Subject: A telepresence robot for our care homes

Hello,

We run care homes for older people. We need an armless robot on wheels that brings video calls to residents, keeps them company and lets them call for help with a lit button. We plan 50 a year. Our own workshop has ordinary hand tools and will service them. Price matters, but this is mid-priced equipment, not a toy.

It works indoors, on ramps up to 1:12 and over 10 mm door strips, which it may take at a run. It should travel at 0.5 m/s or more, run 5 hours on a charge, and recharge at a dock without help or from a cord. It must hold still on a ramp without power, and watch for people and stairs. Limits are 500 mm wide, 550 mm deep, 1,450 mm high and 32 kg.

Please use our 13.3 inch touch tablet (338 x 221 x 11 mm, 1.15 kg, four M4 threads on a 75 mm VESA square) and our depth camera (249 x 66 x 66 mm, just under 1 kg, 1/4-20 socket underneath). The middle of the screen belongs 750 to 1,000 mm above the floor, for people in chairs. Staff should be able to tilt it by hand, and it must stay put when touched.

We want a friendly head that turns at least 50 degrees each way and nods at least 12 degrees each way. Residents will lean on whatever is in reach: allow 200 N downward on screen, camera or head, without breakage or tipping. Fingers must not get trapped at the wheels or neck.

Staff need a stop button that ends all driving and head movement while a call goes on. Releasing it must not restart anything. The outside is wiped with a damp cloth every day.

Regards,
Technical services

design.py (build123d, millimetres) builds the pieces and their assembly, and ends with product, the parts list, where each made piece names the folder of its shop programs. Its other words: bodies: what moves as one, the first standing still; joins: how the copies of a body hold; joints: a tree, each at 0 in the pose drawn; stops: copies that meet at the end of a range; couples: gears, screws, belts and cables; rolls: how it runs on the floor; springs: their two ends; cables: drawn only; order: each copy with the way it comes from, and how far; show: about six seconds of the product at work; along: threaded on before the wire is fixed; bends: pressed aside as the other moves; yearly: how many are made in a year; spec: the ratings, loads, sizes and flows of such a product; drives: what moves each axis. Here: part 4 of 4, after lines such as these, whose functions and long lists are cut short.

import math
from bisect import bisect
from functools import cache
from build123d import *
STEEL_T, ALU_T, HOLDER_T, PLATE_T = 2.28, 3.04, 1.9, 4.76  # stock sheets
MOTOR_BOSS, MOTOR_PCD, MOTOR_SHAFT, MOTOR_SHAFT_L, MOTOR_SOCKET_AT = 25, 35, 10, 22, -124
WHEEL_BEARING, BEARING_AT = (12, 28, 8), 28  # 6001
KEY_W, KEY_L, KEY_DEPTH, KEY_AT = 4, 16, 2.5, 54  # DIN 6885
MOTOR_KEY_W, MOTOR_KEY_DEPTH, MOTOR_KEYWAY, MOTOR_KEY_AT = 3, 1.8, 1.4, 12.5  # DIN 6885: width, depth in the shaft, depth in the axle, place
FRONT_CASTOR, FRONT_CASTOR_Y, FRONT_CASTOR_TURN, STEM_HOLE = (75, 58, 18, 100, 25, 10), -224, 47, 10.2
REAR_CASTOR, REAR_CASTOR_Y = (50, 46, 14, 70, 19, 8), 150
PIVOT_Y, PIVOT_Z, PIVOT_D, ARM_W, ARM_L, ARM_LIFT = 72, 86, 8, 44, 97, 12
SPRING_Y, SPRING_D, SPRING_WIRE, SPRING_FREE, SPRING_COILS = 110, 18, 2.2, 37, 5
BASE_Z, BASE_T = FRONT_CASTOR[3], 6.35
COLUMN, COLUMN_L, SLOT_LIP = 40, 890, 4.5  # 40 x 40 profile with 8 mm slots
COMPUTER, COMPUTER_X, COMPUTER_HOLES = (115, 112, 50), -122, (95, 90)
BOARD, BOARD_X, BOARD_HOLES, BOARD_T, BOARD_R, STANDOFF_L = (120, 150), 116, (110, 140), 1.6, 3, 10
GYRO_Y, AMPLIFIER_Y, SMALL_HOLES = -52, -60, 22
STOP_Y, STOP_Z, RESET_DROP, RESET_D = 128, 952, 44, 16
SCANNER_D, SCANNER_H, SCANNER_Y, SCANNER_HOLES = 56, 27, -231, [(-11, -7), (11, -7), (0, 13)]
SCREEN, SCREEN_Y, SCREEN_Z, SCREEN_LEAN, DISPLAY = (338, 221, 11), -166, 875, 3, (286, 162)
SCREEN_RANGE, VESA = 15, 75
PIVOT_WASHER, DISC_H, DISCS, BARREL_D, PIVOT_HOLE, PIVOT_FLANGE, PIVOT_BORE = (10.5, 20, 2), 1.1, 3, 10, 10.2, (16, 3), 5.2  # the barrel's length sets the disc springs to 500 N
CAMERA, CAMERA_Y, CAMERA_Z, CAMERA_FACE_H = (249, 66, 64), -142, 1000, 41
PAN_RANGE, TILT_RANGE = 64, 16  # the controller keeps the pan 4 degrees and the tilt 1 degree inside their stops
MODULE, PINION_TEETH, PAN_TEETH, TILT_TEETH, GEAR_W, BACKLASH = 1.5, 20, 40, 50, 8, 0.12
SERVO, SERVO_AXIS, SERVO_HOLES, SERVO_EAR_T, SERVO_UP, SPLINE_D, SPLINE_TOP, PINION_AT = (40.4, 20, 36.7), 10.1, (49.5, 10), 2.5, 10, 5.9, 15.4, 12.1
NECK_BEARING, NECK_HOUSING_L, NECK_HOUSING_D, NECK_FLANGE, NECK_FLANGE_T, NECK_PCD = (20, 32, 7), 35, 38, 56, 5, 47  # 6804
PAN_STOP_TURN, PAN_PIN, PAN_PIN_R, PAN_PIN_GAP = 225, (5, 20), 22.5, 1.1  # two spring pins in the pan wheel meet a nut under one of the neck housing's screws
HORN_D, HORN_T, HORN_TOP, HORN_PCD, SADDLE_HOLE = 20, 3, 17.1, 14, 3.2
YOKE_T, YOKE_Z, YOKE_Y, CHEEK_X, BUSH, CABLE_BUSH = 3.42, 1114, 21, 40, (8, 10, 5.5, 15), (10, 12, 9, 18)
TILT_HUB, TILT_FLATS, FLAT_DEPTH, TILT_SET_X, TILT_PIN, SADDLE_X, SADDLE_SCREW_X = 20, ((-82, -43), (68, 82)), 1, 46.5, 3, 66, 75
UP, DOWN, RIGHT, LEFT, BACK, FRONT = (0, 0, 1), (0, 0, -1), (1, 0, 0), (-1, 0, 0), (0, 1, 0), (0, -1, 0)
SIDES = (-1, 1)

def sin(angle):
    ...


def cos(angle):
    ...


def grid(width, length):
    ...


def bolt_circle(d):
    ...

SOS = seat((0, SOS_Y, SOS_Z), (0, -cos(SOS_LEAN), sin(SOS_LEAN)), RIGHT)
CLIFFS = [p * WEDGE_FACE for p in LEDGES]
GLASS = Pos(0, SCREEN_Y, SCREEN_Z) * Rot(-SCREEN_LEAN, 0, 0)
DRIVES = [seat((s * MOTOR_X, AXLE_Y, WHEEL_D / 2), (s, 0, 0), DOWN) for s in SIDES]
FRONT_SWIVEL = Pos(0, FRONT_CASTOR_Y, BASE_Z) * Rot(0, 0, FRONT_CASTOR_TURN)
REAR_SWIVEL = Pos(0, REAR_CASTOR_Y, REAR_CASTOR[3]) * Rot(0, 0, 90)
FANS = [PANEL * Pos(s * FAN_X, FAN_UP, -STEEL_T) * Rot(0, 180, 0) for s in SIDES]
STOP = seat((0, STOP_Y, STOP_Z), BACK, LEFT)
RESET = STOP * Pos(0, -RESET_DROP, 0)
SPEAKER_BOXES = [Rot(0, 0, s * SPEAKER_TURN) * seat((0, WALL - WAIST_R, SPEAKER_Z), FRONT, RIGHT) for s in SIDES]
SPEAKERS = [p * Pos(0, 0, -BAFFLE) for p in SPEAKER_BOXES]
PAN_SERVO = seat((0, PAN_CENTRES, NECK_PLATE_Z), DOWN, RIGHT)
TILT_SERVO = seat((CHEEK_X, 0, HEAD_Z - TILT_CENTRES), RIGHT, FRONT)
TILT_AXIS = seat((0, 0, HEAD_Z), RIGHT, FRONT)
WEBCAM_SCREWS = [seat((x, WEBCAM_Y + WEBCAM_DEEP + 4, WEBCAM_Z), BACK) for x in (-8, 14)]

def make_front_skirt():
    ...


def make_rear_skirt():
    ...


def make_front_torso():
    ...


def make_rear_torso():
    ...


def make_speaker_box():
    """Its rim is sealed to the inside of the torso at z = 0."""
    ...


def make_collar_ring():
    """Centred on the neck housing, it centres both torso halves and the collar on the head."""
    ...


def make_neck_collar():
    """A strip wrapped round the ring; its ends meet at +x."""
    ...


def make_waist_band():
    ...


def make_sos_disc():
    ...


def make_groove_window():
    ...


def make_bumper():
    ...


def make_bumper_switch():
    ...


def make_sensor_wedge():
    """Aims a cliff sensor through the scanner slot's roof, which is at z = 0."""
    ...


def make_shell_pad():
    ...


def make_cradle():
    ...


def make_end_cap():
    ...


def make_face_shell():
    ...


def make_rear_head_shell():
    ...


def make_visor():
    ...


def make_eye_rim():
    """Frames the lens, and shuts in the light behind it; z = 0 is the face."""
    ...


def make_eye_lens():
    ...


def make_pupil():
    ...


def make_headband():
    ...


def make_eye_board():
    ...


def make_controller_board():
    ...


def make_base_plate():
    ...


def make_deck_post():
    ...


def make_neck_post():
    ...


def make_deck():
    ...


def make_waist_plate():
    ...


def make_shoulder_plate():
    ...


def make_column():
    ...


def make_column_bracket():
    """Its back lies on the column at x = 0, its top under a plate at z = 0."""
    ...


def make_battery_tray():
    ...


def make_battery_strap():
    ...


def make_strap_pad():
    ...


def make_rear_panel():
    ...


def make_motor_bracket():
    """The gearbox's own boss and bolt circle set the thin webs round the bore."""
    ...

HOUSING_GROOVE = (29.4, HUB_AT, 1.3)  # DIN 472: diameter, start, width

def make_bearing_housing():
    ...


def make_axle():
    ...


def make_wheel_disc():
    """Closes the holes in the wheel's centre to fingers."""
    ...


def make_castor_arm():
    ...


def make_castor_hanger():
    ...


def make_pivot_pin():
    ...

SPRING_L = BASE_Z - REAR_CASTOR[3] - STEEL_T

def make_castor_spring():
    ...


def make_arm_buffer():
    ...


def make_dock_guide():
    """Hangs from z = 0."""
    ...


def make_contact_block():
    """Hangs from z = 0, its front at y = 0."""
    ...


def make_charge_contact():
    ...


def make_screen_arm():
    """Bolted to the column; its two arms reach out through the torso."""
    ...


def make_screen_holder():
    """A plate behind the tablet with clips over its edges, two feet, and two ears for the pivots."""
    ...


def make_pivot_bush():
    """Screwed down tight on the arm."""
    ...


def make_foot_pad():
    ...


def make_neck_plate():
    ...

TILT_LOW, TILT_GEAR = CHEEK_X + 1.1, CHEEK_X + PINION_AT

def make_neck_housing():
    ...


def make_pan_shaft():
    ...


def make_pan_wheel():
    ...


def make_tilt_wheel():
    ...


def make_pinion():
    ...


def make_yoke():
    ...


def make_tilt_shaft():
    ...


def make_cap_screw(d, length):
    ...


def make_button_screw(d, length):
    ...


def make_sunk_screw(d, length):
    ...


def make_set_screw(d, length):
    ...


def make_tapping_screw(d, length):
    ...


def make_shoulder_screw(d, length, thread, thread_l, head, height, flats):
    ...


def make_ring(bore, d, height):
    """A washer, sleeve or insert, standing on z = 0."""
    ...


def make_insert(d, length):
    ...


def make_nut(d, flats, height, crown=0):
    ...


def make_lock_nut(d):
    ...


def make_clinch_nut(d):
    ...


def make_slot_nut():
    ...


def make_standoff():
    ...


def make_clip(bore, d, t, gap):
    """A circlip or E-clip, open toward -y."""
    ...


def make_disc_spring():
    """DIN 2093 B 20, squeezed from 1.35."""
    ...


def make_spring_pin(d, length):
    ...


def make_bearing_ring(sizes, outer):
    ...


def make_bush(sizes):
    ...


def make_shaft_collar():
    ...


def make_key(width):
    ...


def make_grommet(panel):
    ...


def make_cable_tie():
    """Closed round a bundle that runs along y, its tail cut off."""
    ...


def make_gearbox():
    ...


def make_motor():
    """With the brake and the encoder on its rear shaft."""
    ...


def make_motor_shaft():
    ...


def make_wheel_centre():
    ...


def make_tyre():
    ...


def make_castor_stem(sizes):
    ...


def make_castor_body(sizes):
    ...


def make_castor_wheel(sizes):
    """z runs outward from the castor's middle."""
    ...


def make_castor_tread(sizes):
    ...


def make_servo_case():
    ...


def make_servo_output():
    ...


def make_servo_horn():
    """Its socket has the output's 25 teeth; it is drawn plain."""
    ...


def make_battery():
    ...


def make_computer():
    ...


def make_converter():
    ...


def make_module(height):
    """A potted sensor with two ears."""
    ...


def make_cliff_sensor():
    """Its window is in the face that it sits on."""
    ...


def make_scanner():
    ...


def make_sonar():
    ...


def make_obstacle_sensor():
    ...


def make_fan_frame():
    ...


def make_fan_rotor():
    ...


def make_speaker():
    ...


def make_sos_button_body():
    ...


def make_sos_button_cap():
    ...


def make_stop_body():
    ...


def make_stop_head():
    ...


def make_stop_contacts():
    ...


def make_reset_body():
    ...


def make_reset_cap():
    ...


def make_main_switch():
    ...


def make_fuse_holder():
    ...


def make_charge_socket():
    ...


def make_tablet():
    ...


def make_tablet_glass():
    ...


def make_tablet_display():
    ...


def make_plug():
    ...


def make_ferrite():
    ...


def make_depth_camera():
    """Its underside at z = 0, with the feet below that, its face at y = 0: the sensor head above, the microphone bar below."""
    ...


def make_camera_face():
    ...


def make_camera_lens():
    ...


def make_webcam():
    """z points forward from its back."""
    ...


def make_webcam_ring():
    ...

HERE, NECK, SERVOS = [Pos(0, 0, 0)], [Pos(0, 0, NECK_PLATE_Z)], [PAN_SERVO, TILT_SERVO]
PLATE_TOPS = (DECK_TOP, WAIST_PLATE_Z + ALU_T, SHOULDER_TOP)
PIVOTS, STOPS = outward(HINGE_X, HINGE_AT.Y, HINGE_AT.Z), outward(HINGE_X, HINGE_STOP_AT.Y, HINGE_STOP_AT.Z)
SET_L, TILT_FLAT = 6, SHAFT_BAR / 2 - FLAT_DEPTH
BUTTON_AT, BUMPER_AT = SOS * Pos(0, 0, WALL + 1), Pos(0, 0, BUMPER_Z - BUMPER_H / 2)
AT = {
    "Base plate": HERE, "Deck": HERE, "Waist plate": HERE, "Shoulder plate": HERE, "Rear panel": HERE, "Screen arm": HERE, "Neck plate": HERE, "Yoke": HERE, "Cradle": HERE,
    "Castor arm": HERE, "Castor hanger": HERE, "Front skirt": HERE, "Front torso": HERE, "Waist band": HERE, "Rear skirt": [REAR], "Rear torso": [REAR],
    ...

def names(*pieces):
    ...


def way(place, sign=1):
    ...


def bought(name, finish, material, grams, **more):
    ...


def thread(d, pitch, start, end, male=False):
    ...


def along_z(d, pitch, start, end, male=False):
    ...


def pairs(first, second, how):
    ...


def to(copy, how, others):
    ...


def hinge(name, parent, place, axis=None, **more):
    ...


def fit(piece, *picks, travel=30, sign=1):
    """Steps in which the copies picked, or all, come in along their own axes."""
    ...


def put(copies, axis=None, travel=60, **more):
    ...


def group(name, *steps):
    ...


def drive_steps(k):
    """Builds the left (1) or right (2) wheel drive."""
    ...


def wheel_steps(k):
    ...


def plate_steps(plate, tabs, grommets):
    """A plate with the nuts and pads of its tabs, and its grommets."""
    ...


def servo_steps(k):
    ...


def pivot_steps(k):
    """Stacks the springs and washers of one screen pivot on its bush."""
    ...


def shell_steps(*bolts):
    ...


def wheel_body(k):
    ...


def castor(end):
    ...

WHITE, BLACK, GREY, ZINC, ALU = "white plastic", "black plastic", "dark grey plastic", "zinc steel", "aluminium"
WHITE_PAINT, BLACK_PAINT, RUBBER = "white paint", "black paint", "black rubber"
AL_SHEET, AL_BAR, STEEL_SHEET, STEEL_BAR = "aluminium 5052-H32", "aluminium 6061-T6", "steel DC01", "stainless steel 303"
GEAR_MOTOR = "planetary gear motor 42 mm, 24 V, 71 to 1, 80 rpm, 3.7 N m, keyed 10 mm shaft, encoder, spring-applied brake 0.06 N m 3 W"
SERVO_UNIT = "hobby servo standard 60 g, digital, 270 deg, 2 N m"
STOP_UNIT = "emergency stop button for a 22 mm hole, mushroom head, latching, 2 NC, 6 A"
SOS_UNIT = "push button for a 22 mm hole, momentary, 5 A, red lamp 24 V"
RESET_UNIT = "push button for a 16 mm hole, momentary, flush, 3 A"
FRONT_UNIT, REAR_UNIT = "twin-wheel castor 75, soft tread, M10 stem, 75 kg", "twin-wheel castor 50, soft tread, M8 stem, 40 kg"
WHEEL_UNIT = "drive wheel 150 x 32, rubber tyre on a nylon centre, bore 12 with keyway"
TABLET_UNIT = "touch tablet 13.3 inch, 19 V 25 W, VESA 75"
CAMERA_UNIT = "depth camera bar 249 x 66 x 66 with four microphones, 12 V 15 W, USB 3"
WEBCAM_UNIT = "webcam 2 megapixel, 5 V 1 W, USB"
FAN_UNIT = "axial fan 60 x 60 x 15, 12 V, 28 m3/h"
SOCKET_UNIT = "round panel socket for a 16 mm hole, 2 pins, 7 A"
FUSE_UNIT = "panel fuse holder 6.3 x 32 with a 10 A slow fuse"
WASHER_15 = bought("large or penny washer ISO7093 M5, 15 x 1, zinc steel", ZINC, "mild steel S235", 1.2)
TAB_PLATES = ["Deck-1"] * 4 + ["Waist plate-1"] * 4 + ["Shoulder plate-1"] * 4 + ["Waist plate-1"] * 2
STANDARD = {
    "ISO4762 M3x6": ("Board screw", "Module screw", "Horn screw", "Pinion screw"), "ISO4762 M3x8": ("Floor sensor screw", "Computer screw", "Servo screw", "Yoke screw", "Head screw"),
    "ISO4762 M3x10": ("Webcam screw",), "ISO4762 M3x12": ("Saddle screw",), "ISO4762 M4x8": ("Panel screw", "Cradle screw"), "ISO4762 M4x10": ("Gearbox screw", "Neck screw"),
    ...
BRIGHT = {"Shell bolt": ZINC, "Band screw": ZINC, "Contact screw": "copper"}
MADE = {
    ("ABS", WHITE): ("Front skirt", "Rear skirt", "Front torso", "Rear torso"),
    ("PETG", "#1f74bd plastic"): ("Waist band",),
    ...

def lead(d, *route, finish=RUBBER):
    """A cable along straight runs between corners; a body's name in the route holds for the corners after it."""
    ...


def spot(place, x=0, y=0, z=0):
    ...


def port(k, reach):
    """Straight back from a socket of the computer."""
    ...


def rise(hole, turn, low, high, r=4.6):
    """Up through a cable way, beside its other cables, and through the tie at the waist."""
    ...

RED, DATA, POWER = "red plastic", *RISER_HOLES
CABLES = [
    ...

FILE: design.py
    lead(3, *port(0, 44), *rise(DATA, 18, 320, 735), (-40, 30, 735), (-40, -30, 735), (0, AMPLIFIER_Y + 28, 715), (0, AMPLIFIER_Y + 8, PLATE_TOPS[1] + 7)),
    *[lead(2.5, (3 * s, AMPLIFIER_Y, PLATE_TOPS[1] + 12), (3 * s, AMPLIFIER_Y, 750), spot(place, 0, -30, -74), spot(place, z=-74), spot(place, z=-32)) for s, place in zip(SIDES, SPEAKERS)],
]


if __name__ == "__main__":
    assembly = Compound(children=[
        AT["Base plate"][0] * make_base_plate(),  # Base plate-1
        AT["Deck"][0] * make_deck(),  # Deck-1
        AT["Waist plate"][0] * make_waist_plate(),  # Waist plate-1
        AT["Shoulder plate"][0] * make_shoulder_plate(),  # Shoulder plate-1
        AT["Rear panel"][0] * make_rear_panel(),  # Rear panel-1
        AT["Screen arm"][0] * make_screen_arm(),  # Screen arm-1
        AT["Neck plate"][0] * make_neck_plate(),  # Neck plate-1
        AT["Yoke"][0] * make_yoke(),  # Yoke-1
        AT["Cradle"][0] * make_cradle(),  # Cradle-1
        AT["Castor arm"][0] * make_castor_arm(),  # Castor arm-1
        AT["Castor hanger"][0] * make_castor_hanger(),  # Castor hanger-1
        AT["Front skirt"][0] * make_front_skirt(),  # Front skirt-1
        AT["Front torso"][0] * make_front_torso(),  # Front torso-1
        AT["Waist band"][0] * make_waist_band(),  # Waist band-1
        AT["Rear skirt"][0] * make_rear_skirt(),  # Rear skirt-1
        AT["Rear torso"][0] * make_rear_torso(),  # Rear torso-1
        AT["Column"][0] * make_column(),  # Column-1
        *[p * make_button_screw(8, 20) for p in AT["Column screw"]],  # Column screw
        *[p * make_column_bracket() for p in AT["Column bracket"]],  # Column bracket
        *[p * make_slot_nut() for p in AT["Slot nut"]],  # Slot nut
        *[p * make_cap_screw(6, 12) for p in AT["Slot screw"]],  # Slot screw

        *[p * make_cap_screw(6, 16) for p in AT["Arm screw"]],  # Arm screw
        *[p * make_cap_screw(5, 10) for p in AT["Plate screw"]],  # Plate screw
        *[p * make_deck_post() for p in AT["Deck post"]],  # Deck post
        *[p * make_cap_screw(6, 16) for p in AT["Deck post screw"]],  # Deck post screw
        *[p * make_grommet(ALU_T) for p in AT["Grommet"]],  # Grommet
        *[p * make_grommet(BASE_T) for p in AT["Base grommet"]],  # Base grommet
        *[p * make_cable_tie() for p in AT["Cable tie"]],  # Cable tie
        *[p * make_clinch_nut(5) for p in AT["Bracket nut"]],  # Bracket nut
        *[p * make_clinch_nut(5) for p in AT["Clinch nut"]],  # Clinch nut
        *[p * make_shell_pad() for p in AT["Shell pad"]],  # Shell pad
        *[p * make_ring(5.3, 15, 1) for p in AT["Shell washer"]],  # Shell washer
        *[p * make_cap_screw(5, 16) for p in AT["Shell bolt"]],  # Shell bolt
        *[p * make_ring(5.3, 15, 1.2) for p in AT["Band washer"]],  # Band washer
        *[p * make_button_screw(5, 16) for p in AT["Band screw"]],  # Band screw
        *[p * make_motor_bracket() for p in AT["Motor bracket"]],  # Motor bracket
        *[p * make_gearbox() for p in AT["Gearbox"]],  # Gearbox
        *[p * make_motor() for p in AT["Motor"]],  # Motor
        *[p * make_motor_shaft() for p in AT["Gearbox shaft"]],  # Gearbox shaft
        *[p * make_bearing_housing() for p in AT["Bearing housing"]],  # Bearing housing
        *[p * make_axle() for p in AT["Axle"]],  # Axle
        *[p * make_wheel_disc() for p in AT["Wheel disc"]],  # Wheel disc
        *[p * make_wheel_centre() for p in AT["Wheel centre"]],  # Wheel centre
        *[p * make_tyre() for p in AT["Tyre"]],  # Tyre
        *[p * make_cap_screw(5, 12) for p in AT["Bracket screw"]],  # Bracket screw
        *[p * make_cap_screw(4, 10) for p in AT["Gearbox screw"]],  # Gearbox screw
        *[p * make_cap_screw(4, 12) for p in AT["Housing screw"]],  # Housing screw
        *[p * make_bearing_ring(WHEEL_BEARING, True) for p in AT["Wheel bearing outer"]],  # Wheel bearing outer
        *[p * make_bearing_ring(WHEEL_BEARING, False) for p in AT["Wheel bearing inner"]],  # Wheel bearing inner
        *[p * make_clip(23.6, HOUSING_GROOVE[0], 1.2, 5) for p in AT["Circlip"]],  # Circlip
        *[p * make_key(KEY_W) for p in AT["Key"]],  # Key
        *[p * make_key(MOTOR_KEY_W) for p in AT["Motor key"]],  # Motor key
        *[p * make_ring(5.3, 15, 1) for p in AT["Hub washer"]],  # Hub washer
        *[p * make_ring(5.4, 9, 1.8) for p in AT["Hub lock washer"]],  # Hub lock washer
        *[p * make_button_screw(5, 12) for p in AT["Hub screw"]],  # Hub screw
        *[p * make_set_screw(4, SET_L) for p in AT["Set screw"]],  # Set screw
        AT["Front castor stem"][0] * make_castor_stem(FRONT_CASTOR),  # Front castor stem-1
        AT["Front castor body"][0] * make_castor_body(FRONT_CASTOR),  # Front castor body-1
        AT["Rear castor stem"][0] * make_castor_stem(REAR_CASTOR),  # Rear castor stem-1
        AT["Rear castor body"][0] * make_castor_body(REAR_CASTOR),  # Rear castor body-1
        *[p * make_castor_wheel(FRONT_CASTOR) for p in AT["Front castor wheel"]],  # Front castor wheel
        *[p * make_castor_tread(FRONT_CASTOR) for p in AT["Front castor tread"]],  # Front castor tread
        *[p * make_castor_wheel(REAR_CASTOR) for p in AT["Rear castor wheel"]],  # Rear castor wheel
        *[p * make_castor_tread(REAR_CASTOR) for p in AT["Rear castor tread"]],  # Rear castor tread
        AT["Front castor nut"][0] * make_lock_nut(10),  # Front castor nut-1
        AT["Rear castor nut"][0] * make_lock_nut(8),  # Rear castor nut-1
        *[p * make_cap_screw(5, 8) for p in AT["Hanger screw"]],  # Hanger screw
        AT["Pivot pin"][0] * make_pivot_pin(),  # Pivot pin-1
        *[p * make_clip(6, 12, 0.7, 5.2) for p in AT["Pin clip"]],  # Pin clip
        AT["Castor spring"][0] * make_castor_spring(),  # Castor spring-1
        AT["Spring bolt"][0] * make_shoulder_screw(8, 30, 6, 11, 13, 5.5, 4),  # Spring bolt-1
        AT["Spring bolt nut"][0] * make_nut(6, 10, 3),  # Spring bolt nut-1
        AT["Arm buffer"][0] * make_arm_buffer(),  # Arm buffer-1
        *[p * make_dock_guide() for p in AT["Dock guide"]],  # Dock guide
        *[p * make_contact_block() for p in AT["Contact block"]],  # Contact block
        *[p * make_tapping_screw(3.5, 16) for p in AT["Tapping screw"]],  # Tapping screw
        *[p * make_charge_contact() for p in AT["Charge contact"]],  # Charge contact
        *[p * make_sunk_screw(4, 20) for p in AT["Contact screw"]],  # Contact screw
        *[p * make_lock_nut(4) for p in AT["Contact nut"]],  # Contact nut
        AT["Battery tray"][0] * make_battery_tray(),  # Battery tray-1
        *[p * make_sunk_screw(3, 8) for p in AT["Tray screw"]],  # Tray screw
        AT["Battery"][0] * make_battery(),  # Battery-1
        *[p * make_battery_strap() for p in AT["Battery strap"]],  # Battery strap
        *[p * make_strap_pad() for p in AT["Strap pad"]],  # Strap pad
        *[p * make_cap_screw(5, 8) for p in AT["Strap screw"]],  # Strap screw
        *[p * make_module(10) for p in AT["Floor sensor"]],  # Floor sensor
        *[p * make_cap_screw(3, 8) for p in AT["Floor sensor screw"]],  # Floor sensor screw
        AT["Computer"][0] * make_computer(),  # Computer-1
        *[p * make_cap_screw(3, 8) for p in AT["Computer screw"]],  # Computer screw
        *[p * make_standoff() for p in AT["Standoff"]],  # Standoff
        AT["Controller board"][0] * make_controller_board(),  # Controller board-1
        *[p * make_cap_screw(3, 6) for p in AT["Board screw"]],  # Board screw
        AT["Converter 19 V"][0] * make_converter(),  # Converter 19 V-1
        AT["Converter 12 V"][0] * make_converter(),  # Converter 12 V-1
        AT["Converter 6 V"][0] * make_converter(),  # Converter 6 V-1
        AT["Gyroscope"][0] * make_module(8),  # Gyroscope-1
        AT["Amplifier"][0] * make_module(12),  # Amplifier-1
        *[p * make_cap_screw(3, 6) for p in AT["Module screw"]],  # Module screw
        AT["Laser scanner"][0] * make_scanner(),  # Laser scanner-1
        *[p * make_sunk_screw(3, 8) for p in AT["Scanner screw"]],  # Scanner screw
        *[p * make_cap_screw(4, 8) for p in AT["Panel screw"]],  # Panel screw
        *[p * make_clinch_nut(4) for p in AT["Panel nut"]],  # Panel nut
        AT["Main switch"][0] * make_main_switch(),  # Main switch-1
        AT["Fuse holder"][0] * make_fuse_holder(),  # Fuse holder-1
        AT["Fuse holder nut"][0] * make_nut(15, 19, 3),  # Fuse holder nut-1
        AT["Charge socket"][0] * make_charge_socket(),  # Charge socket-1
        AT["Socket nut"][0] * make_nut(16, 18, 2),  # Socket nut-1
        *[p * make_fan_frame() for p in AT["Fan frame"]],  # Fan frame
        *[p * make_fan_rotor() for p in AT["Fan rotor"]],  # Fan rotor
        *[p * make_cap_screw(4, 20) for p in AT["Fan screw"]],  # Fan screw
        AT["Stop button body"][0] * make_stop_body(),  # Stop button body-1
        AT["Stop button head"][0] * make_stop_head(),  # Stop button head-1
        AT["Stop button contacts"][0] * make_stop_contacts(),  # Stop button contacts-1
        AT["Stop button nut"][0] * make_ring(22, 29, 6),  # Stop button nut-1
        AT["Reset button body"][0] * make_reset_body(),  # Reset button body-1
        AT["Reset button cap"][0] * make_reset_cap(),  # Reset button cap-1
        AT["Reset button nut"][0] * make_nut(RESET_D, 18, 3),  # Reset button nut-1
        *[p * make_speaker_box() for p in AT["Speaker box"]],  # Speaker box
        *[p * make_speaker() for p in AT["Speaker"]],  # Speaker
        *[p * make_tapping_screw(2.9, 9.5) for p in AT["Speaker screw"]],  # Speaker screw
        AT["SOS disc"][0] * make_sos_disc(),  # SOS disc-1
        AT["SOS button body"][0] * make_sos_button_body(),  # SOS button body-1
        AT["SOS button cap"][0] * make_sos_button_cap(),  # SOS button cap-1
        AT["SOS button nut"][0] * make_nut(22, 25, 3),  # SOS button nut-1
        AT["Groove window"][0] * make_groove_window(),  # Groove window-1
        AT["Obstacle sensor"][0] * make_obstacle_sensor(),  # Obstacle sensor-1
        *[p * make_sonar() for p in AT["Sonar"]],  # Sonar
        AT["Bumper"][0] * make_bumper(),  # Bumper-1
        AT["Bumper switch"][0] * make_bumper_switch(),  # Bumper switch-1
        *[p * make_sensor_wedge() for p in AT["Sensor wedge"]],  # Sensor wedge
        *[p * make_cliff_sensor() for p in AT["Cliff sensor"]],  # Cliff sensor
        *[p * make_tapping_screw(2.9, 9.5) for p in AT["Cliff sensor screw"]],  # Cliff sensor screw
        AT["Tablet"][0] * make_tablet(),  # Tablet-1
        AT["Tablet glass"][0] * make_tablet_glass(),  # Tablet glass-1
        AT["Tablet display"][0] * make_tablet_display(),  # Tablet display-1
        AT["Screen holder"][0] * make_screen_holder(),  # Screen holder-1
        *[p * make_foot_pad() for p in AT["Foot pad"]],  # Foot pad
        *[p * make_button_screw(4, 8) for p in AT["Tablet screw"]],  # Tablet screw
        *[p * make_plug() for p in AT["Plug"]],  # Plug
        AT["Ferrite"][0] * make_ferrite(),  # Ferrite-1
        *[p * make_ring(*PIVOT_WASHER) for p in AT["Friction washer"]],  # Friction washer
        *[p * make_ring(*PIVOT_WASHER) for p in AT["Pivot washer"]],  # Pivot washer
        *[p * make_disc_spring() for p in AT["Disc spring"]],  # Disc spring
        *[p * make_pivot_bush() for p in AT["Pivot bush"]],  # Pivot bush
        *[p * make_cap_screw(5, 25) for p in AT["Pivot screw"]],  # Pivot screw
        *[p * make_clinch_nut(5) for p in AT["Pivot nut"]],  # Pivot nut
        *[p * make_cap_screw(5, 8) for p in AT["Stop screw"]],  # Stop screw
        *[p * make_clinch_nut(5) for p in AT["Stop nut"]],  # Stop nut
        *[p * make_end_cap() for p in AT["End cap"]],  # End cap
        *[p * make_insert(4, 6) for p in AT["Cradle insert"]],  # Cradle insert
        *[p * make_cap_screw(4, 8) for p in AT["Cradle screw"]],  # Cradle screw
        AT["Depth camera"][0] * make_depth_camera(),  # Depth camera-1
        AT["Depth camera face"][0] * make_camera_face(),  # Depth camera face-1
        AT["Depth camera lens"][0] * make_camera_lens(),  # Depth camera lens-1
        AT["Camera screw"][0] * make_sunk_screw(6.35, 12.7),  # Camera screw-1
        AT["Webcam"][0] * make_webcam(),  # Webcam-1
        AT["Webcam ring"][0] * make_webcam_ring(),  # Webcam ring-1
        *[p * make_cap_screw(3, 10) for p in AT["Webcam screw"]],  # Webcam screw
        *[p * make_neck_post() for p in AT["Neck post"]],  # Neck post
        *[p * make_cap_screw(5, 12) for p in AT["Neck post screw"]],  # Neck post screw
        AT["Neck housing"][0] * make_neck_housing(),  # Neck housing-1
        AT["Pan shaft"][0] * make_pan_shaft(),  # Pan shaft-1
        AT["Pan wheel"][0] * make_pan_wheel(),  # Pan wheel-1
        *[p * make_cap_screw(4, 10) for p in AT["Neck screw"]],  # Neck screw
        AT["Pan stop screw"][0] * make_cap_screw(4, 20),  # Pan stop screw-1
        AT["Pan stop nut"][0] * make_lock_nut(4),  # Pan stop nut-1
        *[p * make_spring_pin(*PAN_PIN) for p in AT["Pan stop pin"]],  # Pan stop pin
        *[p * make_bearing_ring(NECK_BEARING, True) for p in AT["Neck bearing outer"]],  # Neck bearing outer
        *[p * make_bearing_ring(NECK_BEARING, False) for p in AT["Neck bearing inner"]],  # Neck bearing inner
        *[p * make_servo_case() for p in AT["Servo case"]],  # Servo case
        *[p * make_servo_output() for p in AT["Servo output"]],  # Servo output
        *[p * make_ring(3.2, 7, 0.5) for p in AT["Servo washer"]],  # Servo washer
        *[p * make_cap_screw(3, 8) for p in AT["Servo screw"]],  # Servo screw
        *[p * make_servo_horn() for p in AT["Servo horn"]],  # Servo horn
        *[p * make_pinion() for p in AT["Pinion"]],  # Pinion
        *[p * make_cap_screw(3, 6) for p in AT["Horn screw"]],  # Horn screw
        *[p * make_cap_screw(3, 6) for p in AT["Pinion screw"]],  # Pinion screw
        *[p * make_cap_screw(3, 8) for p in AT["Yoke screw"]],  # Yoke screw
        AT["Cable bush"][0] * make_bush(CABLE_BUSH),  # Cable bush-1
        *[p * make_bush(BUSH) for p in AT["Bush"]],  # Bush
        AT["Tilt shaft"][0] * make_tilt_shaft(),  # Tilt shaft-1
        AT["Tilt wheel"][0] * make_tilt_wheel(),  # Tilt wheel-1
        AT["Shaft collar"][0] * make_shaft_collar(),  # Shaft collar-1
        AT["Tilt pin"][0] * make_spring_pin(TILT_PIN, TILT_HUB),  # Tilt pin-1
        AT["Collar ring"][0] * make_collar_ring(),  # Collar ring-1
        *[p * make_cap_screw(4, 35) for p in AT["Ring screw"]],  # Ring screw
        AT["Neck collar"][0] * make_neck_collar(),  # Neck collar-1
        AT["Face shell"][0] * make_face_shell(),  # Face shell-1
        AT["Rear head shell"][0] * make_rear_head_shell(),  # Rear head shell-1
        AT["Visor"][0] * make_visor(),  # Visor-1
        AT["Headband"][0] * make_headband(),  # Headband-1
        *[p * make_insert(3, 5) for p in AT["Head insert"]],  # Head insert
        *[p * make_cap_screw(3, 12) for p in AT["Saddle screw"]],  # Saddle screw
        *[p * make_cap_screw(3, 8) for p in AT["Head screw"]],  # Head screw
        *[p * make_button_screw(4, 10) for p in AT["Ear screw"]],  # Ear screw
        AT["Eye board"][0] * make_eye_board(),  # Eye board-1
        AT["Eye rim"][0] * make_eye_rim(),  # Eye rim-1
        AT["Eye lens"][0] * make_eye_lens(),  # Eye lens-1
        *[p * make_pupil() for p in AT["Pupil"]],  # Pupil
    ])

product = {
    "name": "Care and telepresence robot",
    "yearly": 50,
    "pieces": {
        **{name: {"folder": name.lower().replace(" ", "_"), "material": material, "finish": finish} for (material, finish), pieces in MADE.items() for name in pieces},
        **{name: {"bought": size, **({"finish": BRIGHT[name]} if name in BRIGHT else {})} for size, pieces in STANDARD.items() for name in pieces},
        "Shell washer": WASHER_15,
        "Hub washer": WASHER_15,
        "Band washer": bought("plastic washer M5, 5.3 x 15 x 1.2, wide, nylon", WHITE, "PA6", 0.2),
        "Friction washer": bought("plastic washer M10, 10.5 x 20 x 2, nylon", WHITE, "PA6", 0.5),
        "Cable tie": bought("cable tie 2.5 x 100, nylon, 80 N", BLACK, "PA6", 0.3, flexible=True),
        "Hub lock washer": bought("wedge lock washer DIN 25201 M5, 5.4 x 9 x 1.8", ZINC, "spring steel", 0.5),
        "Slot nut": bought("T-slot nut for profile, slot 8, M6, drop-in with ball, steel", ZINC, "mild steel S235", 13.8, threads=along_z(6, 1, 1.2, -6.4)),
        "Grommet": bought("nylon snap-in grommet for a 20 mm hole, bore 18, 3 mm panel", BLACK, "PA6", 1, flexible=True),
        "Base grommet": bought("nylon snap-in grommet for a 20 mm hole, bore 18, 6.4 mm panel", BLACK, "PA6", 1.3, flexible=True),
        "Cable bush": bought("flanged plain bush 10 x 12 x 9, flange 18, plastic", GREY, "acetal (POM)", 0.6),
        "Circlip": bought("bore circlip DIN 472 28 x 1.2, groove 29.4 x 1.3", "blackened steel", "spring steel", 1.8, flexible=True),
        "Key": bought("parallel key DIN6885 A 4 x 4 x 16, steel C45", "steel", "steel C45", 1.9),
        "Motor key": bought("parallel key DIN6885 A 3 x 3 x 16, steel C45", "steel", "steel C45", 1.1),
        "Tilt pin": bought("slotted spring pin ISO 8752 3 x 20, heavy duty, 6.32 kN", "blackened steel", "spring steel", 0.7, flexible=True),
        "Pan stop pin": bought("slotted spring pin ISO 8752 5 x 20, heavy duty, 17.54 kN", "blackened steel", "spring steel", 1.9),  # as sold it is 0.4 larger than its hole; drawn at the hole's size
        "Spring bolt": bought("shoulder screw 8 x 30, M6, ISO 7379, 12.9", "blackened steel", "alloy steel 42CrMo4", 19, threads=along_z(6, 1, -2.6, -11, True)),
        "Camera screw": bought("countersunk socket screw 1/4-20 x 1/2", ZINC, "bolt steel 23MnB4", 4, threads=along_z(6.35, 1.27, -3.4, -12.7, True)),
        "Disc spring": bought("disc spring DIN 2093 B, 20 x 10.2 x 0.8, 748 N", "blackened steel", "spring steel", 1.5),
        "Standoff": bought("brass standoff M3 x 10, male and female", "brass", "brass C360", 2.2, threads=[*along_z(3, 0.5, -0.75, -6, True), *along_z(3, 0.5, STANDOFF_L, 4)]),
        "Bush": bought("flanged plain bush 8 x 10 x 5.5, flange 15, plastic", GREY, "acetal (POM)", 0.4),
        "Shaft collar": bought("shaft collar DIN 705 A 8, 16 x 8, M4", ZINC, "mild steel S235", 9, threads=[thread(4, 0.7, (8, 0, TILT_SET_X - TILT_LOW), (4, 0, TILT_SET_X - TILT_LOW))]),
        "Gearbox": bought(GEAR_MOTOR, "steel", "mild steel S235", 350, threads=[thread(4, 0.7, (x, y, 0), (x, y, -8)) for x, y in bolt_circle(MOTOR_PCD)]),
        "Motor": bought(GEAR_MOTOR, ZINC, "mild steel S235", 430),
        "Gearbox shaft": bought(GEAR_MOTOR, "steel", "steel C45", 18),
        "Wheel centre": bought(WHEEL_UNIT, BLACK, "PA6-GF30", 150),
        "Tyre": bought(WHEEL_UNIT, RUBBER, "rubber", 160),
        **{f"{end} castor {part}": bought(unit, finish, material, round(grams * share), **more)
           for end, unit, stem, pitch, share in (("Front", FRONT_UNIT, FRONT_CASTOR[5], 1.5, 1), ("Rear", REAR_UNIT, REAR_CASTOR[5], 1.25, 0.45))
           for part, finish, material, grams, more in (("stem", ZINC, "mild steel S235", 30, {"threads": along_z(stem, pitch, 0, stem + 9, True)}), ("body", WHITE, "PA6", 90, {}),
                                                       ("wheel", WHITE, "PA6", 35, {}), ("tread", "grey rubber", "TPU", 14, {}))},
        "Servo case": bought(SERVO_UNIT, BLACK, "PA6", 59),
        "Servo output": bought(SERVO_UNIT, "brass", "brass C360", 1.2, threads=along_z(3, 0.5, SPLINE_TOP, SPLINE_TOP - 4.8)),
        "Servo horn": bought("disc horn for a 25-tooth spline, aluminium, 20 across, 4 x M3 on 14", ALU, AL_BAR, 2.5, threads=[thread(3, 0.5, (x, y, HORN_TOP), (x, y, HORN_TOP - HORN_T)) for x, y in bolt_circle(HORN_PCD)]),
        "Battery": bought("lithium iron phosphate battery 25.6 V 15 Ah with protection board, thermistor and a charge port that blocks back flow", BLACK, "ABS", 3800),
        "Computer": bought("mini computer 115 x 112 x 50, 19 V 28 W, Wi-Fi", GREY, AL_BAR, 600, threads=[thread(3, 0.5, (x, y, 0), (x, y, 7)) for x, y in grid(*COMPUTER_HOLES)]),
        "Converter 19 V": bought("DC-DC converter 24 V to 19 V, 5 A", ALU, "aluminium A380", 90),
        "Converter 12 V": bought("DC-DC converter 24 V to 12 V, 5 A", ALU, "aluminium A380", 90),
        "Converter 6 V": bought("DC-DC converter 24 V to 6 V, 6 A", ALU, "aluminium A380", 90),
        "Gyroscope": bought("gyroscope sensor module 5 V, I2C", BLACK, "ABS", 5),
        "Amplifier": bought("audio amplifier module 2 x 3 W, 5 V, USB", BLACK, "ABS", 8),
        "Floor sensor": bought("infrared floor sensor 5 V", BLACK, "ABS", 5),
        "Cliff sensor": bought("time-of-flight sensor 5 V, 8 x 8 zones over 45 deg, I2C with a settable address", BLACK, "ABS", 6),
        "Bumper switch": bought("tape switch 10 x 1.5, self-adhesive, closes at 5 N, with an 8k2 end resistor", "#a81c28 plastic", "PVC", 5, flexible=True),
        "Laser scanner": bought("2D laser scanner, 12 m, 5 V 2 W, USB", BLACK, "PC", 110, threads=[thread(3, 0.5, (x, y, 0), (x, y, 6.5)) for x, y in SCANNER_HOLES]),
        "Sonar": bought("ultrasonic range sensor 19 mm, 5 V", BLACK, "ABS", 12),
        "Obstacle sensor": bought("time-of-flight obstacle sensor 5 V, I2C", BLACK, "ABS", 18),
        "Main switch": bought("round rocker switch, hole 23, on-off, 16 A 250 V", BLACK, "PA6", 8.5),
        "Fuse holder": bought(FUSE_UNIT, BLACK, "PBT-GF30", 14, threads=along_z(15, 1, 0, -12, True)),
        "Fuse holder nut": bought(FUSE_UNIT, BLACK, "PA6", 1, threads=along_z(15, 1, 0, 3)),
        "Charge socket": bought(SOCKET_UNIT, "nickel", "zinc", 11, threads=along_z(16, 1, 0, 11.5, True)),
        "Socket nut": bought(SOCKET_UNIT, "nickel", "brass C360", 1.5, threads=along_z(16, 1, 0, 2)),
        "Fan frame": bought(FAN_UNIT, BLACK, "PBT-GF30", 24),
        "Fan rotor": bought(FAN_UNIT, BLACK, "PBT-GF30", 17),
        "Stop button body": bought(STOP_UNIT, "yellow plastic", "PA6", 14, threads=along_z(22, 1.5, -0.5, -13, True)),
        "Stop button head": bought(STOP_UNIT, "red plastic", "PA6", 14),
        "Stop button contacts": bought(STOP_UNIT, GREY, "PA6", 28),
        "Stop button nut": bought(STOP_UNIT, BLACK, "PA6", 4, threads=along_z(22, 1.5, 0, 6)),
        "Reset button body": bought(RESET_UNIT, "stainless steel", "stainless steel 304", 13.7, threads=along_z(RESET_D, 1, 0, -15, True)),
        "Reset button cap": bought(RESET_UNIT, "stainless steel", "stainless steel 304", 2.3),
        "Reset button nut": bought(RESET_UNIT, "nickel", "brass C360", 2.4, threads=along_z(RESET_D, 1, 0, 3)),
        "SOS button body": bought(SOS_UNIT, "red paint", AL_BAR, 14, threads=along_z(22, 1, 0, -16, True)),
        "SOS button cap": bought(SOS_UNIT, "#ff6a6a plastic", "PC", 4.8),
        "SOS button nut": bought(SOS_UNIT, "nickel", "brass C360", 5, threads=along_z(22, 1, 0, 3)),
        "Speaker": bought("loudspeaker 52 mm, 8 ohm, 5 W", BLACK, "mild steel S235", 106),
        "Tablet": bought(TABLET_UNIT, "#b9bcc2 paint", AL_BAR, 900, threads=[thread(4, 0.7, (x, SCREEN[2], z), (x, SCREEN[2] - 7.5, z)) for x, z in grid(VESA, VESA)]),
        "Tablet glass": bought(TABLET_UNIT, BLACK_PAINT, "glass", 70),
        "Tablet display": bought(TABLET_UNIT, "#15151c paint", "glass", 180),  # the active area of the same glass front
        "Plug": bought("moulded plug 4 mm on its lead", BLACK, "PVC", 3),  # one is the supply's, two are USB; all are drawn round
        "Ferrite": bought("ferrite sleeve for a 4 mm lead", BLACK, "PVC", 6),
        "Depth camera": bought(CAMERA_UNIT, BLACK, "ABS", 950, threads=[thread(6.35, 1.27, (0, CAMERA[1] / 2, 0), (0, CAMERA[1] / 2, 9))]),
        "Depth camera face": bought(CAMERA_UNIT, BLACK_PAINT, "acrylic", 11),
        "Depth camera lens": bought(CAMERA_UNIT, "#2b2b33 paint", "glass", 2),
        "Webcam": bought(WEBCAM_UNIT, BLACK, "ABS", 80, threads=[thread(3, 0.5, (p.position.X, 0, 0), (p.position.X, 0, 7.5)) for p in WEBCAM_SCREWS]),
        "Webcam ring": bought(WEBCAM_UNIT, "chrome", "ABS", 2),
    },
    "bodies": {
        "base": [],
        "left wheel": wheel_body(1),
        "right wheel": wheel_body(2),
        "front swivel": names("Front castor body"),
        **{f"{end.lower()} castor {k}": [f"{end} castor wheel-{k}", f"{end} castor tread-{k}"] for end in ("Front", "Rear") for k in (1, 2)},
        "castor arm": names("Castor arm", "Rear castor stem", "Rear castor nut"),
        "rear swivel": names("Rear castor body"),
        "screen": names("Tablet", "Tablet glass", "Tablet display", "Screen holder", "Foot pad", "Tablet screw", "Plug", "Ferrite"),
        "pan": [*names("Pan shaft", "Pan wheel", "Pan stop pin", "Neck bearing inner", "Yoke", "Yoke screw", "Cable bush", "Bush"), "Set screw-1", "Servo case-2", *names("Servo washer")[4:], *names("Servo screw")[4:]],
        "pan pinion": ["Servo output-1", "Servo horn-1", "Horn screw-1", "Pinion-1", *names("Pinion screw")[:4]],
        "tilt": [*names("Tilt shaft", "Tilt wheel", "Tilt pin", "Shaft collar", "Face shell", "Rear head shell", "Visor", "Headband", "Head insert", "Saddle screw", "Head screw", "Ear screw",
                        "Eye board", "Eye rim", "Eye lens", "Pupil"), "Set screw-2", *names("Board screw")[4:]],
        "tilt pinion": ["Servo output-2", "Servo horn-2", "Horn screw-2", "Pinion-2", *names("Pinion screw")[4:]],
        "SOS button": names("SOS button cap"),
        "stop button": names("Stop button head"),
        "reset button": names("Reset button cap"),
        "left fan": ["Fan rotor-2"],
        "right fan": ["Fan rotor-1"],
    },
    "joins": [
        *pairs(names("Clinch nut"), TAB_PLATES, "press"),
        *pairs(names("Shell pad"), TAB_PLATES, "glue"),
        *pairs(names("Grommet"), ["Deck-1"] * 4 + ["Waist plate-1"] * 2 + ["Shoulder plate-1"] * 2, "snap"),
        *to("Base plate-1", "snap", names("Base grommet")),
        *pairs(names("Bracket nut"), [bracket for bracket in names("Column bracket") for _ in range(2)], "press"),
        *pairs(names("Circlip"), names("Bearing housing"), "snap"),
        *pairs(names("Wheel disc"), names("Wheel centre"), "glue"),
        *to("Pivot pin-1", "snap", names("Pin clip")),
        *pairs(names("Strap pad"), names("Battery strap"), "glue"),
        *to("Rear panel-1", "press", names("Panel nut")),
        *to("Rear panel-1", "snap", names("Main switch")),  # its two catches are left off
        *to("Front skirt-1", "glue", [*names("Groove window", "Obstacle sensor", "Bumper switch", "Sensor wedge"), "Sonar-1"]),  # the sensors by tape that peels off
        ["Sonar-2", "Rear skirt-1", "glue"],
        ["Bumper-1", "Bumper switch-1", "glue"],
        ["Arm buffer-1", "Base plate-1", "glue"],
        ["Neck collar-1", "Collar ring-1", "glue"],
        *to("Front torso-1", "glue", names("Speaker box")),  # by sealing tape
        *to("Screen arm-1", "press", names("Pivot nut", "Stop nut")),
        *to("Screen arm-1", "glue", names("Friction washer")[:2]),
        *to("Pan wheel-1", "press", names("Pan stop pin")),
        *to("Tilt pin-1", "press", names("Tilt wheel", "Tilt shaft")),
        *to("Screen holder-1", "glue", names("Foot pad")),  # cut from self-adhesive sheet
        *to("Tablet-1", "press", names("Plug")),  # held by the sockets' contact springs
        *to("Cradle-1", "glue", names("End cap")),
        *to("Cradle-1", "press", names("Cradle insert")),  # knurled, and melted in
        *to("Depth camera-1", "glue", names("Depth camera face", "Depth camera lens")),
        *to("Yoke-1", "press", names("Bush", "Cable bush")),  # as sold they are 0.1 larger than their reamed seats; drawn at the seats' size
        *to("Face shell-1", "glue", [*names("Visor", "Eye rim"), *names("Head insert")[:8]]),
        *to("Rear head shell-1", "glue", names("Head insert")[8:]),
        *to("Eye rim-1", "glue", names("Eye lens")),
        *to("Eye lens-1", "glue", names("Pupil")),
    ],
    "joints": [
        hinge("left wheel", "base", DRIVES[0], RIGHT),
        hinge("right wheel", "base", DRIVES[1], RIGHT),
        hinge("front swivel", "base", FRONT_SWIVEL),
        hinge("castor arm", "base", AT["Pivot pin"][0], range=[0, ARM_LIFT]),
        hinge("rear swivel", "castor arm", REAR_SWIVEL),
        *[hinge(f"{end.lower()} castor {k}", f"{end.lower()} swivel", AT[f"{end} castor wheel"][k - 1]) for end in ("Front", "Rear") for k in (1, 2)],
        hinge("screen", "base", PIVOTS[0], range=[-SCREEN_LEAN, SCREEN_RANGE - SCREEN_LEAN], holds_by=["Friction washer-1", "Screen holder-1"]),
        hinge("pan", "base", NECK[0], range=[-PAN_RANGE, PAN_RANGE]),
        hinge("pan pinion", "base", PAN_SERVO, UP),
        hinge("tilt", "pan", TILT_AXIS, range=[-TILT_RANGE, TILT_RANGE]),
        hinge("tilt pinion", "pan", TILT_SERVO),
        {**hinge("SOS button", "base", BUTTON_AT, way(SOS, -1), range=[0, 3]), "type": "slide"},
        {**hinge("stop button", "base", STOP, FRONT, range=[0, 5]), "type": "slide"},
        {**hinge("reset button", "base", RESET, FRONT, range=[0, 2.5]), "type": "slide"},
        hinge("left fan", "base", FANS[1]),
        hinge("right fan", "base", FANS[0]),
    ],
    "stops": [
        {"joint": "castor arm", "at": 0, "between": ["Castor arm-1", "Spring bolt-1"]},
        {"joint": "castor arm", "at": ARM_LIFT, "between": ["Castor arm-1", "Base plate-1"]},
        *[{"joint": "screen", "at": end, "between": ["Screen holder-1", "Stop screw-1"]} for end in (-SCREEN_LEAN, SCREEN_RANGE - SCREEN_LEAN)],
        *[{"joint": "pan", "at": -s * PAN_RANGE, "between": [pin, "Pan stop nut-1"]} for s, pin in zip(SIDES, names("Pan stop pin"))],
        {"joint": "tilt", "at": TILT_RANGE, "between": ["Face shell-1", "Yoke-1"]},
        {"joint": "tilt", "at": -TILT_RANGE, "between": ["Rear head shell-1", "Yoke-1"]},
    ],
    "bends": [["Arm buffer-1", "Castor arm-1"]],
    "couples": [
        {"follows": "pan pinion", "drive": "pan", "ratio": -PAN_TEETH / PINION_TEETH, "between": ["Pinion-1", "Pan wheel-1"]},
        {"follows": "tilt pinion", "drive": "tilt", "ratio": -TILT_TEETH / PINION_TEETH, "between": ["Pinion-2", "Tilt wheel-1"]},
    ],
    "springs": [{"copy": "Castor spring-1", "from": ["castor arm", [0, SPRING_Y, BASE_Z - SPRING_L]], "to": ["base", [0, SPRING_Y, BASE_Z]]}],
    # The wheels' bridges, not their motors, set the rated and the peak torque. The controller holds each axis to its speed, starts at 0.5 m/s2 and reverses at 0.2 m/s
    "drives": [
        *[{"joint": f"{side} wheel", "by": [f"Gearbox-{k}", f"Gearbox shaft-{k}"], "rated": 2.8, "peak": 4.7, "speed": 460, "brake": True} for k, side in ((1, "left"), (2, "right"))],
        {"joint": "pan", "by": ["Servo case-1", "Servo output-1"], "rated": 1.2, "peak": 3.5, "speed": 60},
        {"joint": "tilt", "by": ["Servo case-2", "Servo output-2"], "rated": 1.5, "peak": 4.4, "speed": 40},
    ],
    "rolls": {"along": list(FRONT), "wheels": [["left wheel", "Tyre-1"], ["right wheel", "Tyre-2"],
                                                *[[f"{end.lower()} castor {k}", f"{end} castor tread-{k}"] for end in ("Front", "Rear") for k in (1, 2)]]},
    "cables": CABLES,
    "order": [
        *drive_steps(1), *drive_steps(2),
        group("castor arm", put("Castor arm-1"), put(castor("Rear"), DOWN), *fit("Rear castor nut")),
        *[group(f"contact {k}", put(f"Contact block-{k}"), *fit("Charge contact", k), *fit("Contact screw", k), *fit("Contact nut", k)) for k in (1, 2)],
        *[group(f"strap {k}", put(f"Battery strap-{k}"), put(f"Strap pad-{k}", DOWN, 90)) for k in (1, 2)],
        *[group(f"bracket {k}", put(f"Column bracket-{k}"), *fit("Bracket nut", 2 * k - 1, 2 * k, travel=10)) for k in range(1, 7)],
        group("column", put("Column-1"), put(names("Slot nut")[:2], DOWN, 130), put(names("Slot nut")[2:], UP, 350),
              *[put(f"@bracket {k}", LEFT if k % 2 else RIGHT) for k in (1, 2)], *fit("Slot screw", 1, 2)),
        group("panel", put("Rear panel-1"), *fit("Panel nut", travel=10), *fit("Main switch"), *fit("Fuse holder", travel=60), *fit("Fuse holder nut", travel=50), *fit("Charge socket", sign=-1), *fit("Socket nut"),
              *[put([f"Fan frame-{k}", f"Fan rotor-{k}"], way(FANS[0]), 30) for k in (1, 2)], *fit("Fan screw")),
        group("deck", *plate_steps("Deck", range(1, 5), range(1, 5)), put("@panel", UP), *fit("Panel screw"), *fit("Computer"), *fit("Computer screw"), *fit("Standoff"), *fit("Controller board"),
              *fit("Board screw", 1, 2, 3, 4), put(names("Converter 19 V", "Converter 12 V", "Converter 6 V", "Gyroscope", "Laser scanner"), UP), *fit("Module screw", *range(1, 9)), *fit("Scanner screw")),
        group("waist plate", *plate_steps("Waist plate", (5, 6, 7, 8, 13, 14), (5, 6)), *fit("Amplifier"), *fit("Module screw", 9, 10)),
        group("screen arm", put("Screen arm-1"), *fit("Pivot nut", travel=10), *fit("Stop nut", travel=10), *fit("Friction washer", 1, 2)), pivot_steps(1), pivot_steps(2),
        *[group(f"speaker {k}", put(f"Speaker box-{k}"), *fit("Speaker", k, travel=60), *fit("Speaker screw", *range(4 * k - 3, 4 * k + 1))) for k in (1, 2)],
        group("front torso", put("Front torso-1"), *[put(f"@speaker {k}", way(SPEAKER_BOXES[k - 1], -1), 15) for k in (1, 2)]),
        group("shoulder plate", *plate_steps("Shoulder plate", range(9, 13), (7, 8)), *fit("Neck post"), *fit("Neck post screw", 1, 2, 3, 4),
              put(names("Stop button body", "Stop button head"), BACK), *fit("Stop button nut"), put("Stop button contacts-1", FRONT, 20),
              put(names("Reset button body", "Reset button cap"), BACK), *fit("Reset button nut", travel=40)),
        group("pan wheel", put("Pan wheel-1"), *fit("Pan stop pin")),
        group("neck", put("Neck plate-1"), *fit("Neck housing"), *fit("Neck screw"), *fit("Pan stop screw"), *fit("Pan stop nut"),
              put(["Neck bearing outer-1", "Neck bearing inner-1"], DOWN, 20), put(["Neck bearing outer-2", "Neck bearing inner-2"], UP, 20),
              *fit("Pan shaft", travel=70), *servo_steps(1), put("@pan wheel", DOWN, 30), *fit("Set screw", 1)),
        group("yoke", put("Yoke-1"), *fit("Bush"), *fit("Cable bush")),
        group("back of head", put("Rear head shell-1"), *fit("Head insert", 9, 10)),
        group("face", put("Face shell-1"), *fit("Head insert", *range(1, 9)), put("Visor-1", (0, -cos(45), sin(45)), 40), *fit("Eye rim"), *fit("Eye lens"), *fit("Pupil"),
              *fit("Eye board", travel=70, sign=-1), *fit("Board screw", 5, 6, 7, 8, travel=70)),
        group("cradle", put("Cradle-1"), *fit("Cradle insert"), *fit("End cap"), put(names("Depth camera", "Depth camera face", "Depth camera lens"), FRONT, 80), *fit("Camera screw"),
              put(names("Webcam", "Webcam ring"), FRONT), *fit("Webcam screw")),
        group("screen", put("Screen holder-1"), put(names("Foot pad"), way(GLASS * Rot(90, 0, 0)), 20), put(names("Tablet", "Tablet glass", "Tablet display"), way(GLASS * Rot(90, 0, 0)), 30), *fit("Tablet screw"), *fit("Plug")),
        *[group(f"cliff sensor {k}", put(f"Sensor wedge-{k}"), *fit("Cliff sensor", k), *fit("Cliff sensor screw", 2 * k - 1, 2 * k)) for k in (1, 2)],
        group("rear skirt", put("Rear skirt-1"), *fit("Sonar", 2, sign=-1)),
        group("front skirt", put("Front skirt-1"), *fit("SOS disc"), put(names("SOS button body", "SOS button cap"), way(SOS)), *fit("SOS button nut", travel=40), *fit("Groove window", travel=60),
              *fit("Obstacle sensor", sign=-1), *fit("Sonar", 1, sign=-1), *[put(f"@cliff sensor {k}", way(CLIFFS[k - 1])) for k in (1, 2)], put("Bumper switch-1", FRONT), put("Bumper-1", FRONT)),
        put("Base plate-1"), *fit("Base grommet", travel=15),
        *[put(f"@drive {k}", path=[[0, 0, 0.5], [s * 160, 0, 0]]) for k, s in zip((1, 2), SIDES)], *fit("Bracket screw"), *wheel_steps(1), *wheel_steps(2),
        put(castor("Front"), DOWN), *fit("Front castor nut"),
        put("Arm buffer-1", DOWN), put("Castor hanger-1", DOWN), *fit("Hanger screw"), put("Castor spring-1", DOWN), put("@castor arm", DOWN), *fit("Pivot pin", travel=60), put(names("Pin clip"), DOWN, 20), *fit("Spring bolt", travel=60), *fit("Spring bolt nut"),
        put(names("Dock guide"), DOWN), put("@contact 1", DOWN), put("@contact 2", DOWN), *fit("Tapping screw"), *fit("Floor sensor"), *fit("Floor sensor screw"),
        *fit("Battery tray"), *fit("Tray screw"), *fit("Battery"), put("@strap 1", UP, 100), put("@strap 2", UP, 100), *fit("Strap screw", travel=100),
        *fit("Deck post"), *fit("Deck post screw", 1, 2, 3, 4), put("@column", UP, 100), *fit("Column screw", 1),
        put("@deck", UP, COLUMN_L), *fit("Deck post screw", 5, 6, 7, 8), *fit("Plate screw", 1, 2, 3, 4),
        put("@bracket 3", LEFT), put("@bracket 4", RIGHT), *fit("Slot screw", 3, 4), put("@waist plate", UP, 400), *fit("Plate screw", 5, 6, 7, 8), put(names("Cable tie"), in_place="tied"),

        put("Waist band-1", UP, 320), *fit("Band washer"), *fit("Band screw"), put("@screen arm", FRONT), *fit("Arm screw", travel=130),
        put("@bracket 5", LEFT), put("@bracket 6", RIGHT), *fit("Slot screw", 5, 6), put("@shoulder plate", UP, 100), *fit("Plate screw", 9, 10, 11, 12, travel=60), *fit("Column screw", 2, travel=60),
        put("@neck", UP), *fit("Neck post screw", 5, 6, 7, 8), put("Collar ring-1", UP, 70), *fit("Ring screw", travel=50), put("@yoke", UP), *fit("Yoke screw", travel=100), *servo_steps(2),
        *fit("Tilt shaft", travel=160), *fit("Tilt wheel", travel=70), *fit("Tilt pin"), *fit("Shaft collar", travel=70), *fit("Set screw", 2),
        put("@back of head", BACK, 100), *fit("Saddle screw"), put("@face", FRONT, 100), *fit("Head screw", travel=80), put("Headband-1", UP, 130), *fit("Ear screw"),
        put("Neck collar-1", in_place="wound"), put("@front torso", FRONT, 200), *shell_steps(9, 10), put("@cradle", FRONT, 100), *fit("Cradle screw", travel=20), put("Rear torso-1", BACK, 200), *shell_steps(11, 12),
        put("@screen", FRONT), *[put(f"@pivot {k}", way(PIVOTS[k - 1]), 30) for k in (1, 2)], *fit("Pivot screw"), *fit("Stop screw"), put("Ferrite-1", LEFT),
        put("@front skirt", FRONT, 320), *shell_steps(1, 2, 5, 6), put("@rear skirt", BACK, 260), *shell_steps(3, 4, 7, 8),
    ],
    "show": [
        {"light": True, "seconds": 0.4},
        {"move": {"front swivel": 90 - FRONT_CASTOR_TURN}, "seconds": 0.5},
        {"move": {"roll": 600}, "seconds": 1.6},
        {"move": {"pan": 50, "tilt": 10}, "seconds": 0.9},
        {"move": {"pan": -50, "tilt": -12}, "seconds": 1.6},
        {"move": {"pan": 0, "tilt": 0, "screen": SCREEN_RANGE - SCREEN_LEAN}, "seconds": 1},
        {"move": {"SOS button": 3}, "seconds": 0.3},
    ],
    "spec": {"grams": 28000, "size": [444, 475, 1294], "volts": 25.6, "watts": 65, "run_hours": 5, "mates": [["Screen holder-1", "VESA 75"]],
             # A resident leans on screen, camera or head
             "loads": [{"on": copy, "newtons": 200, "way": list(DOWN)} for copy in ("Tablet-1", "Depth camera-1", "Rear head shell-1")]},
}
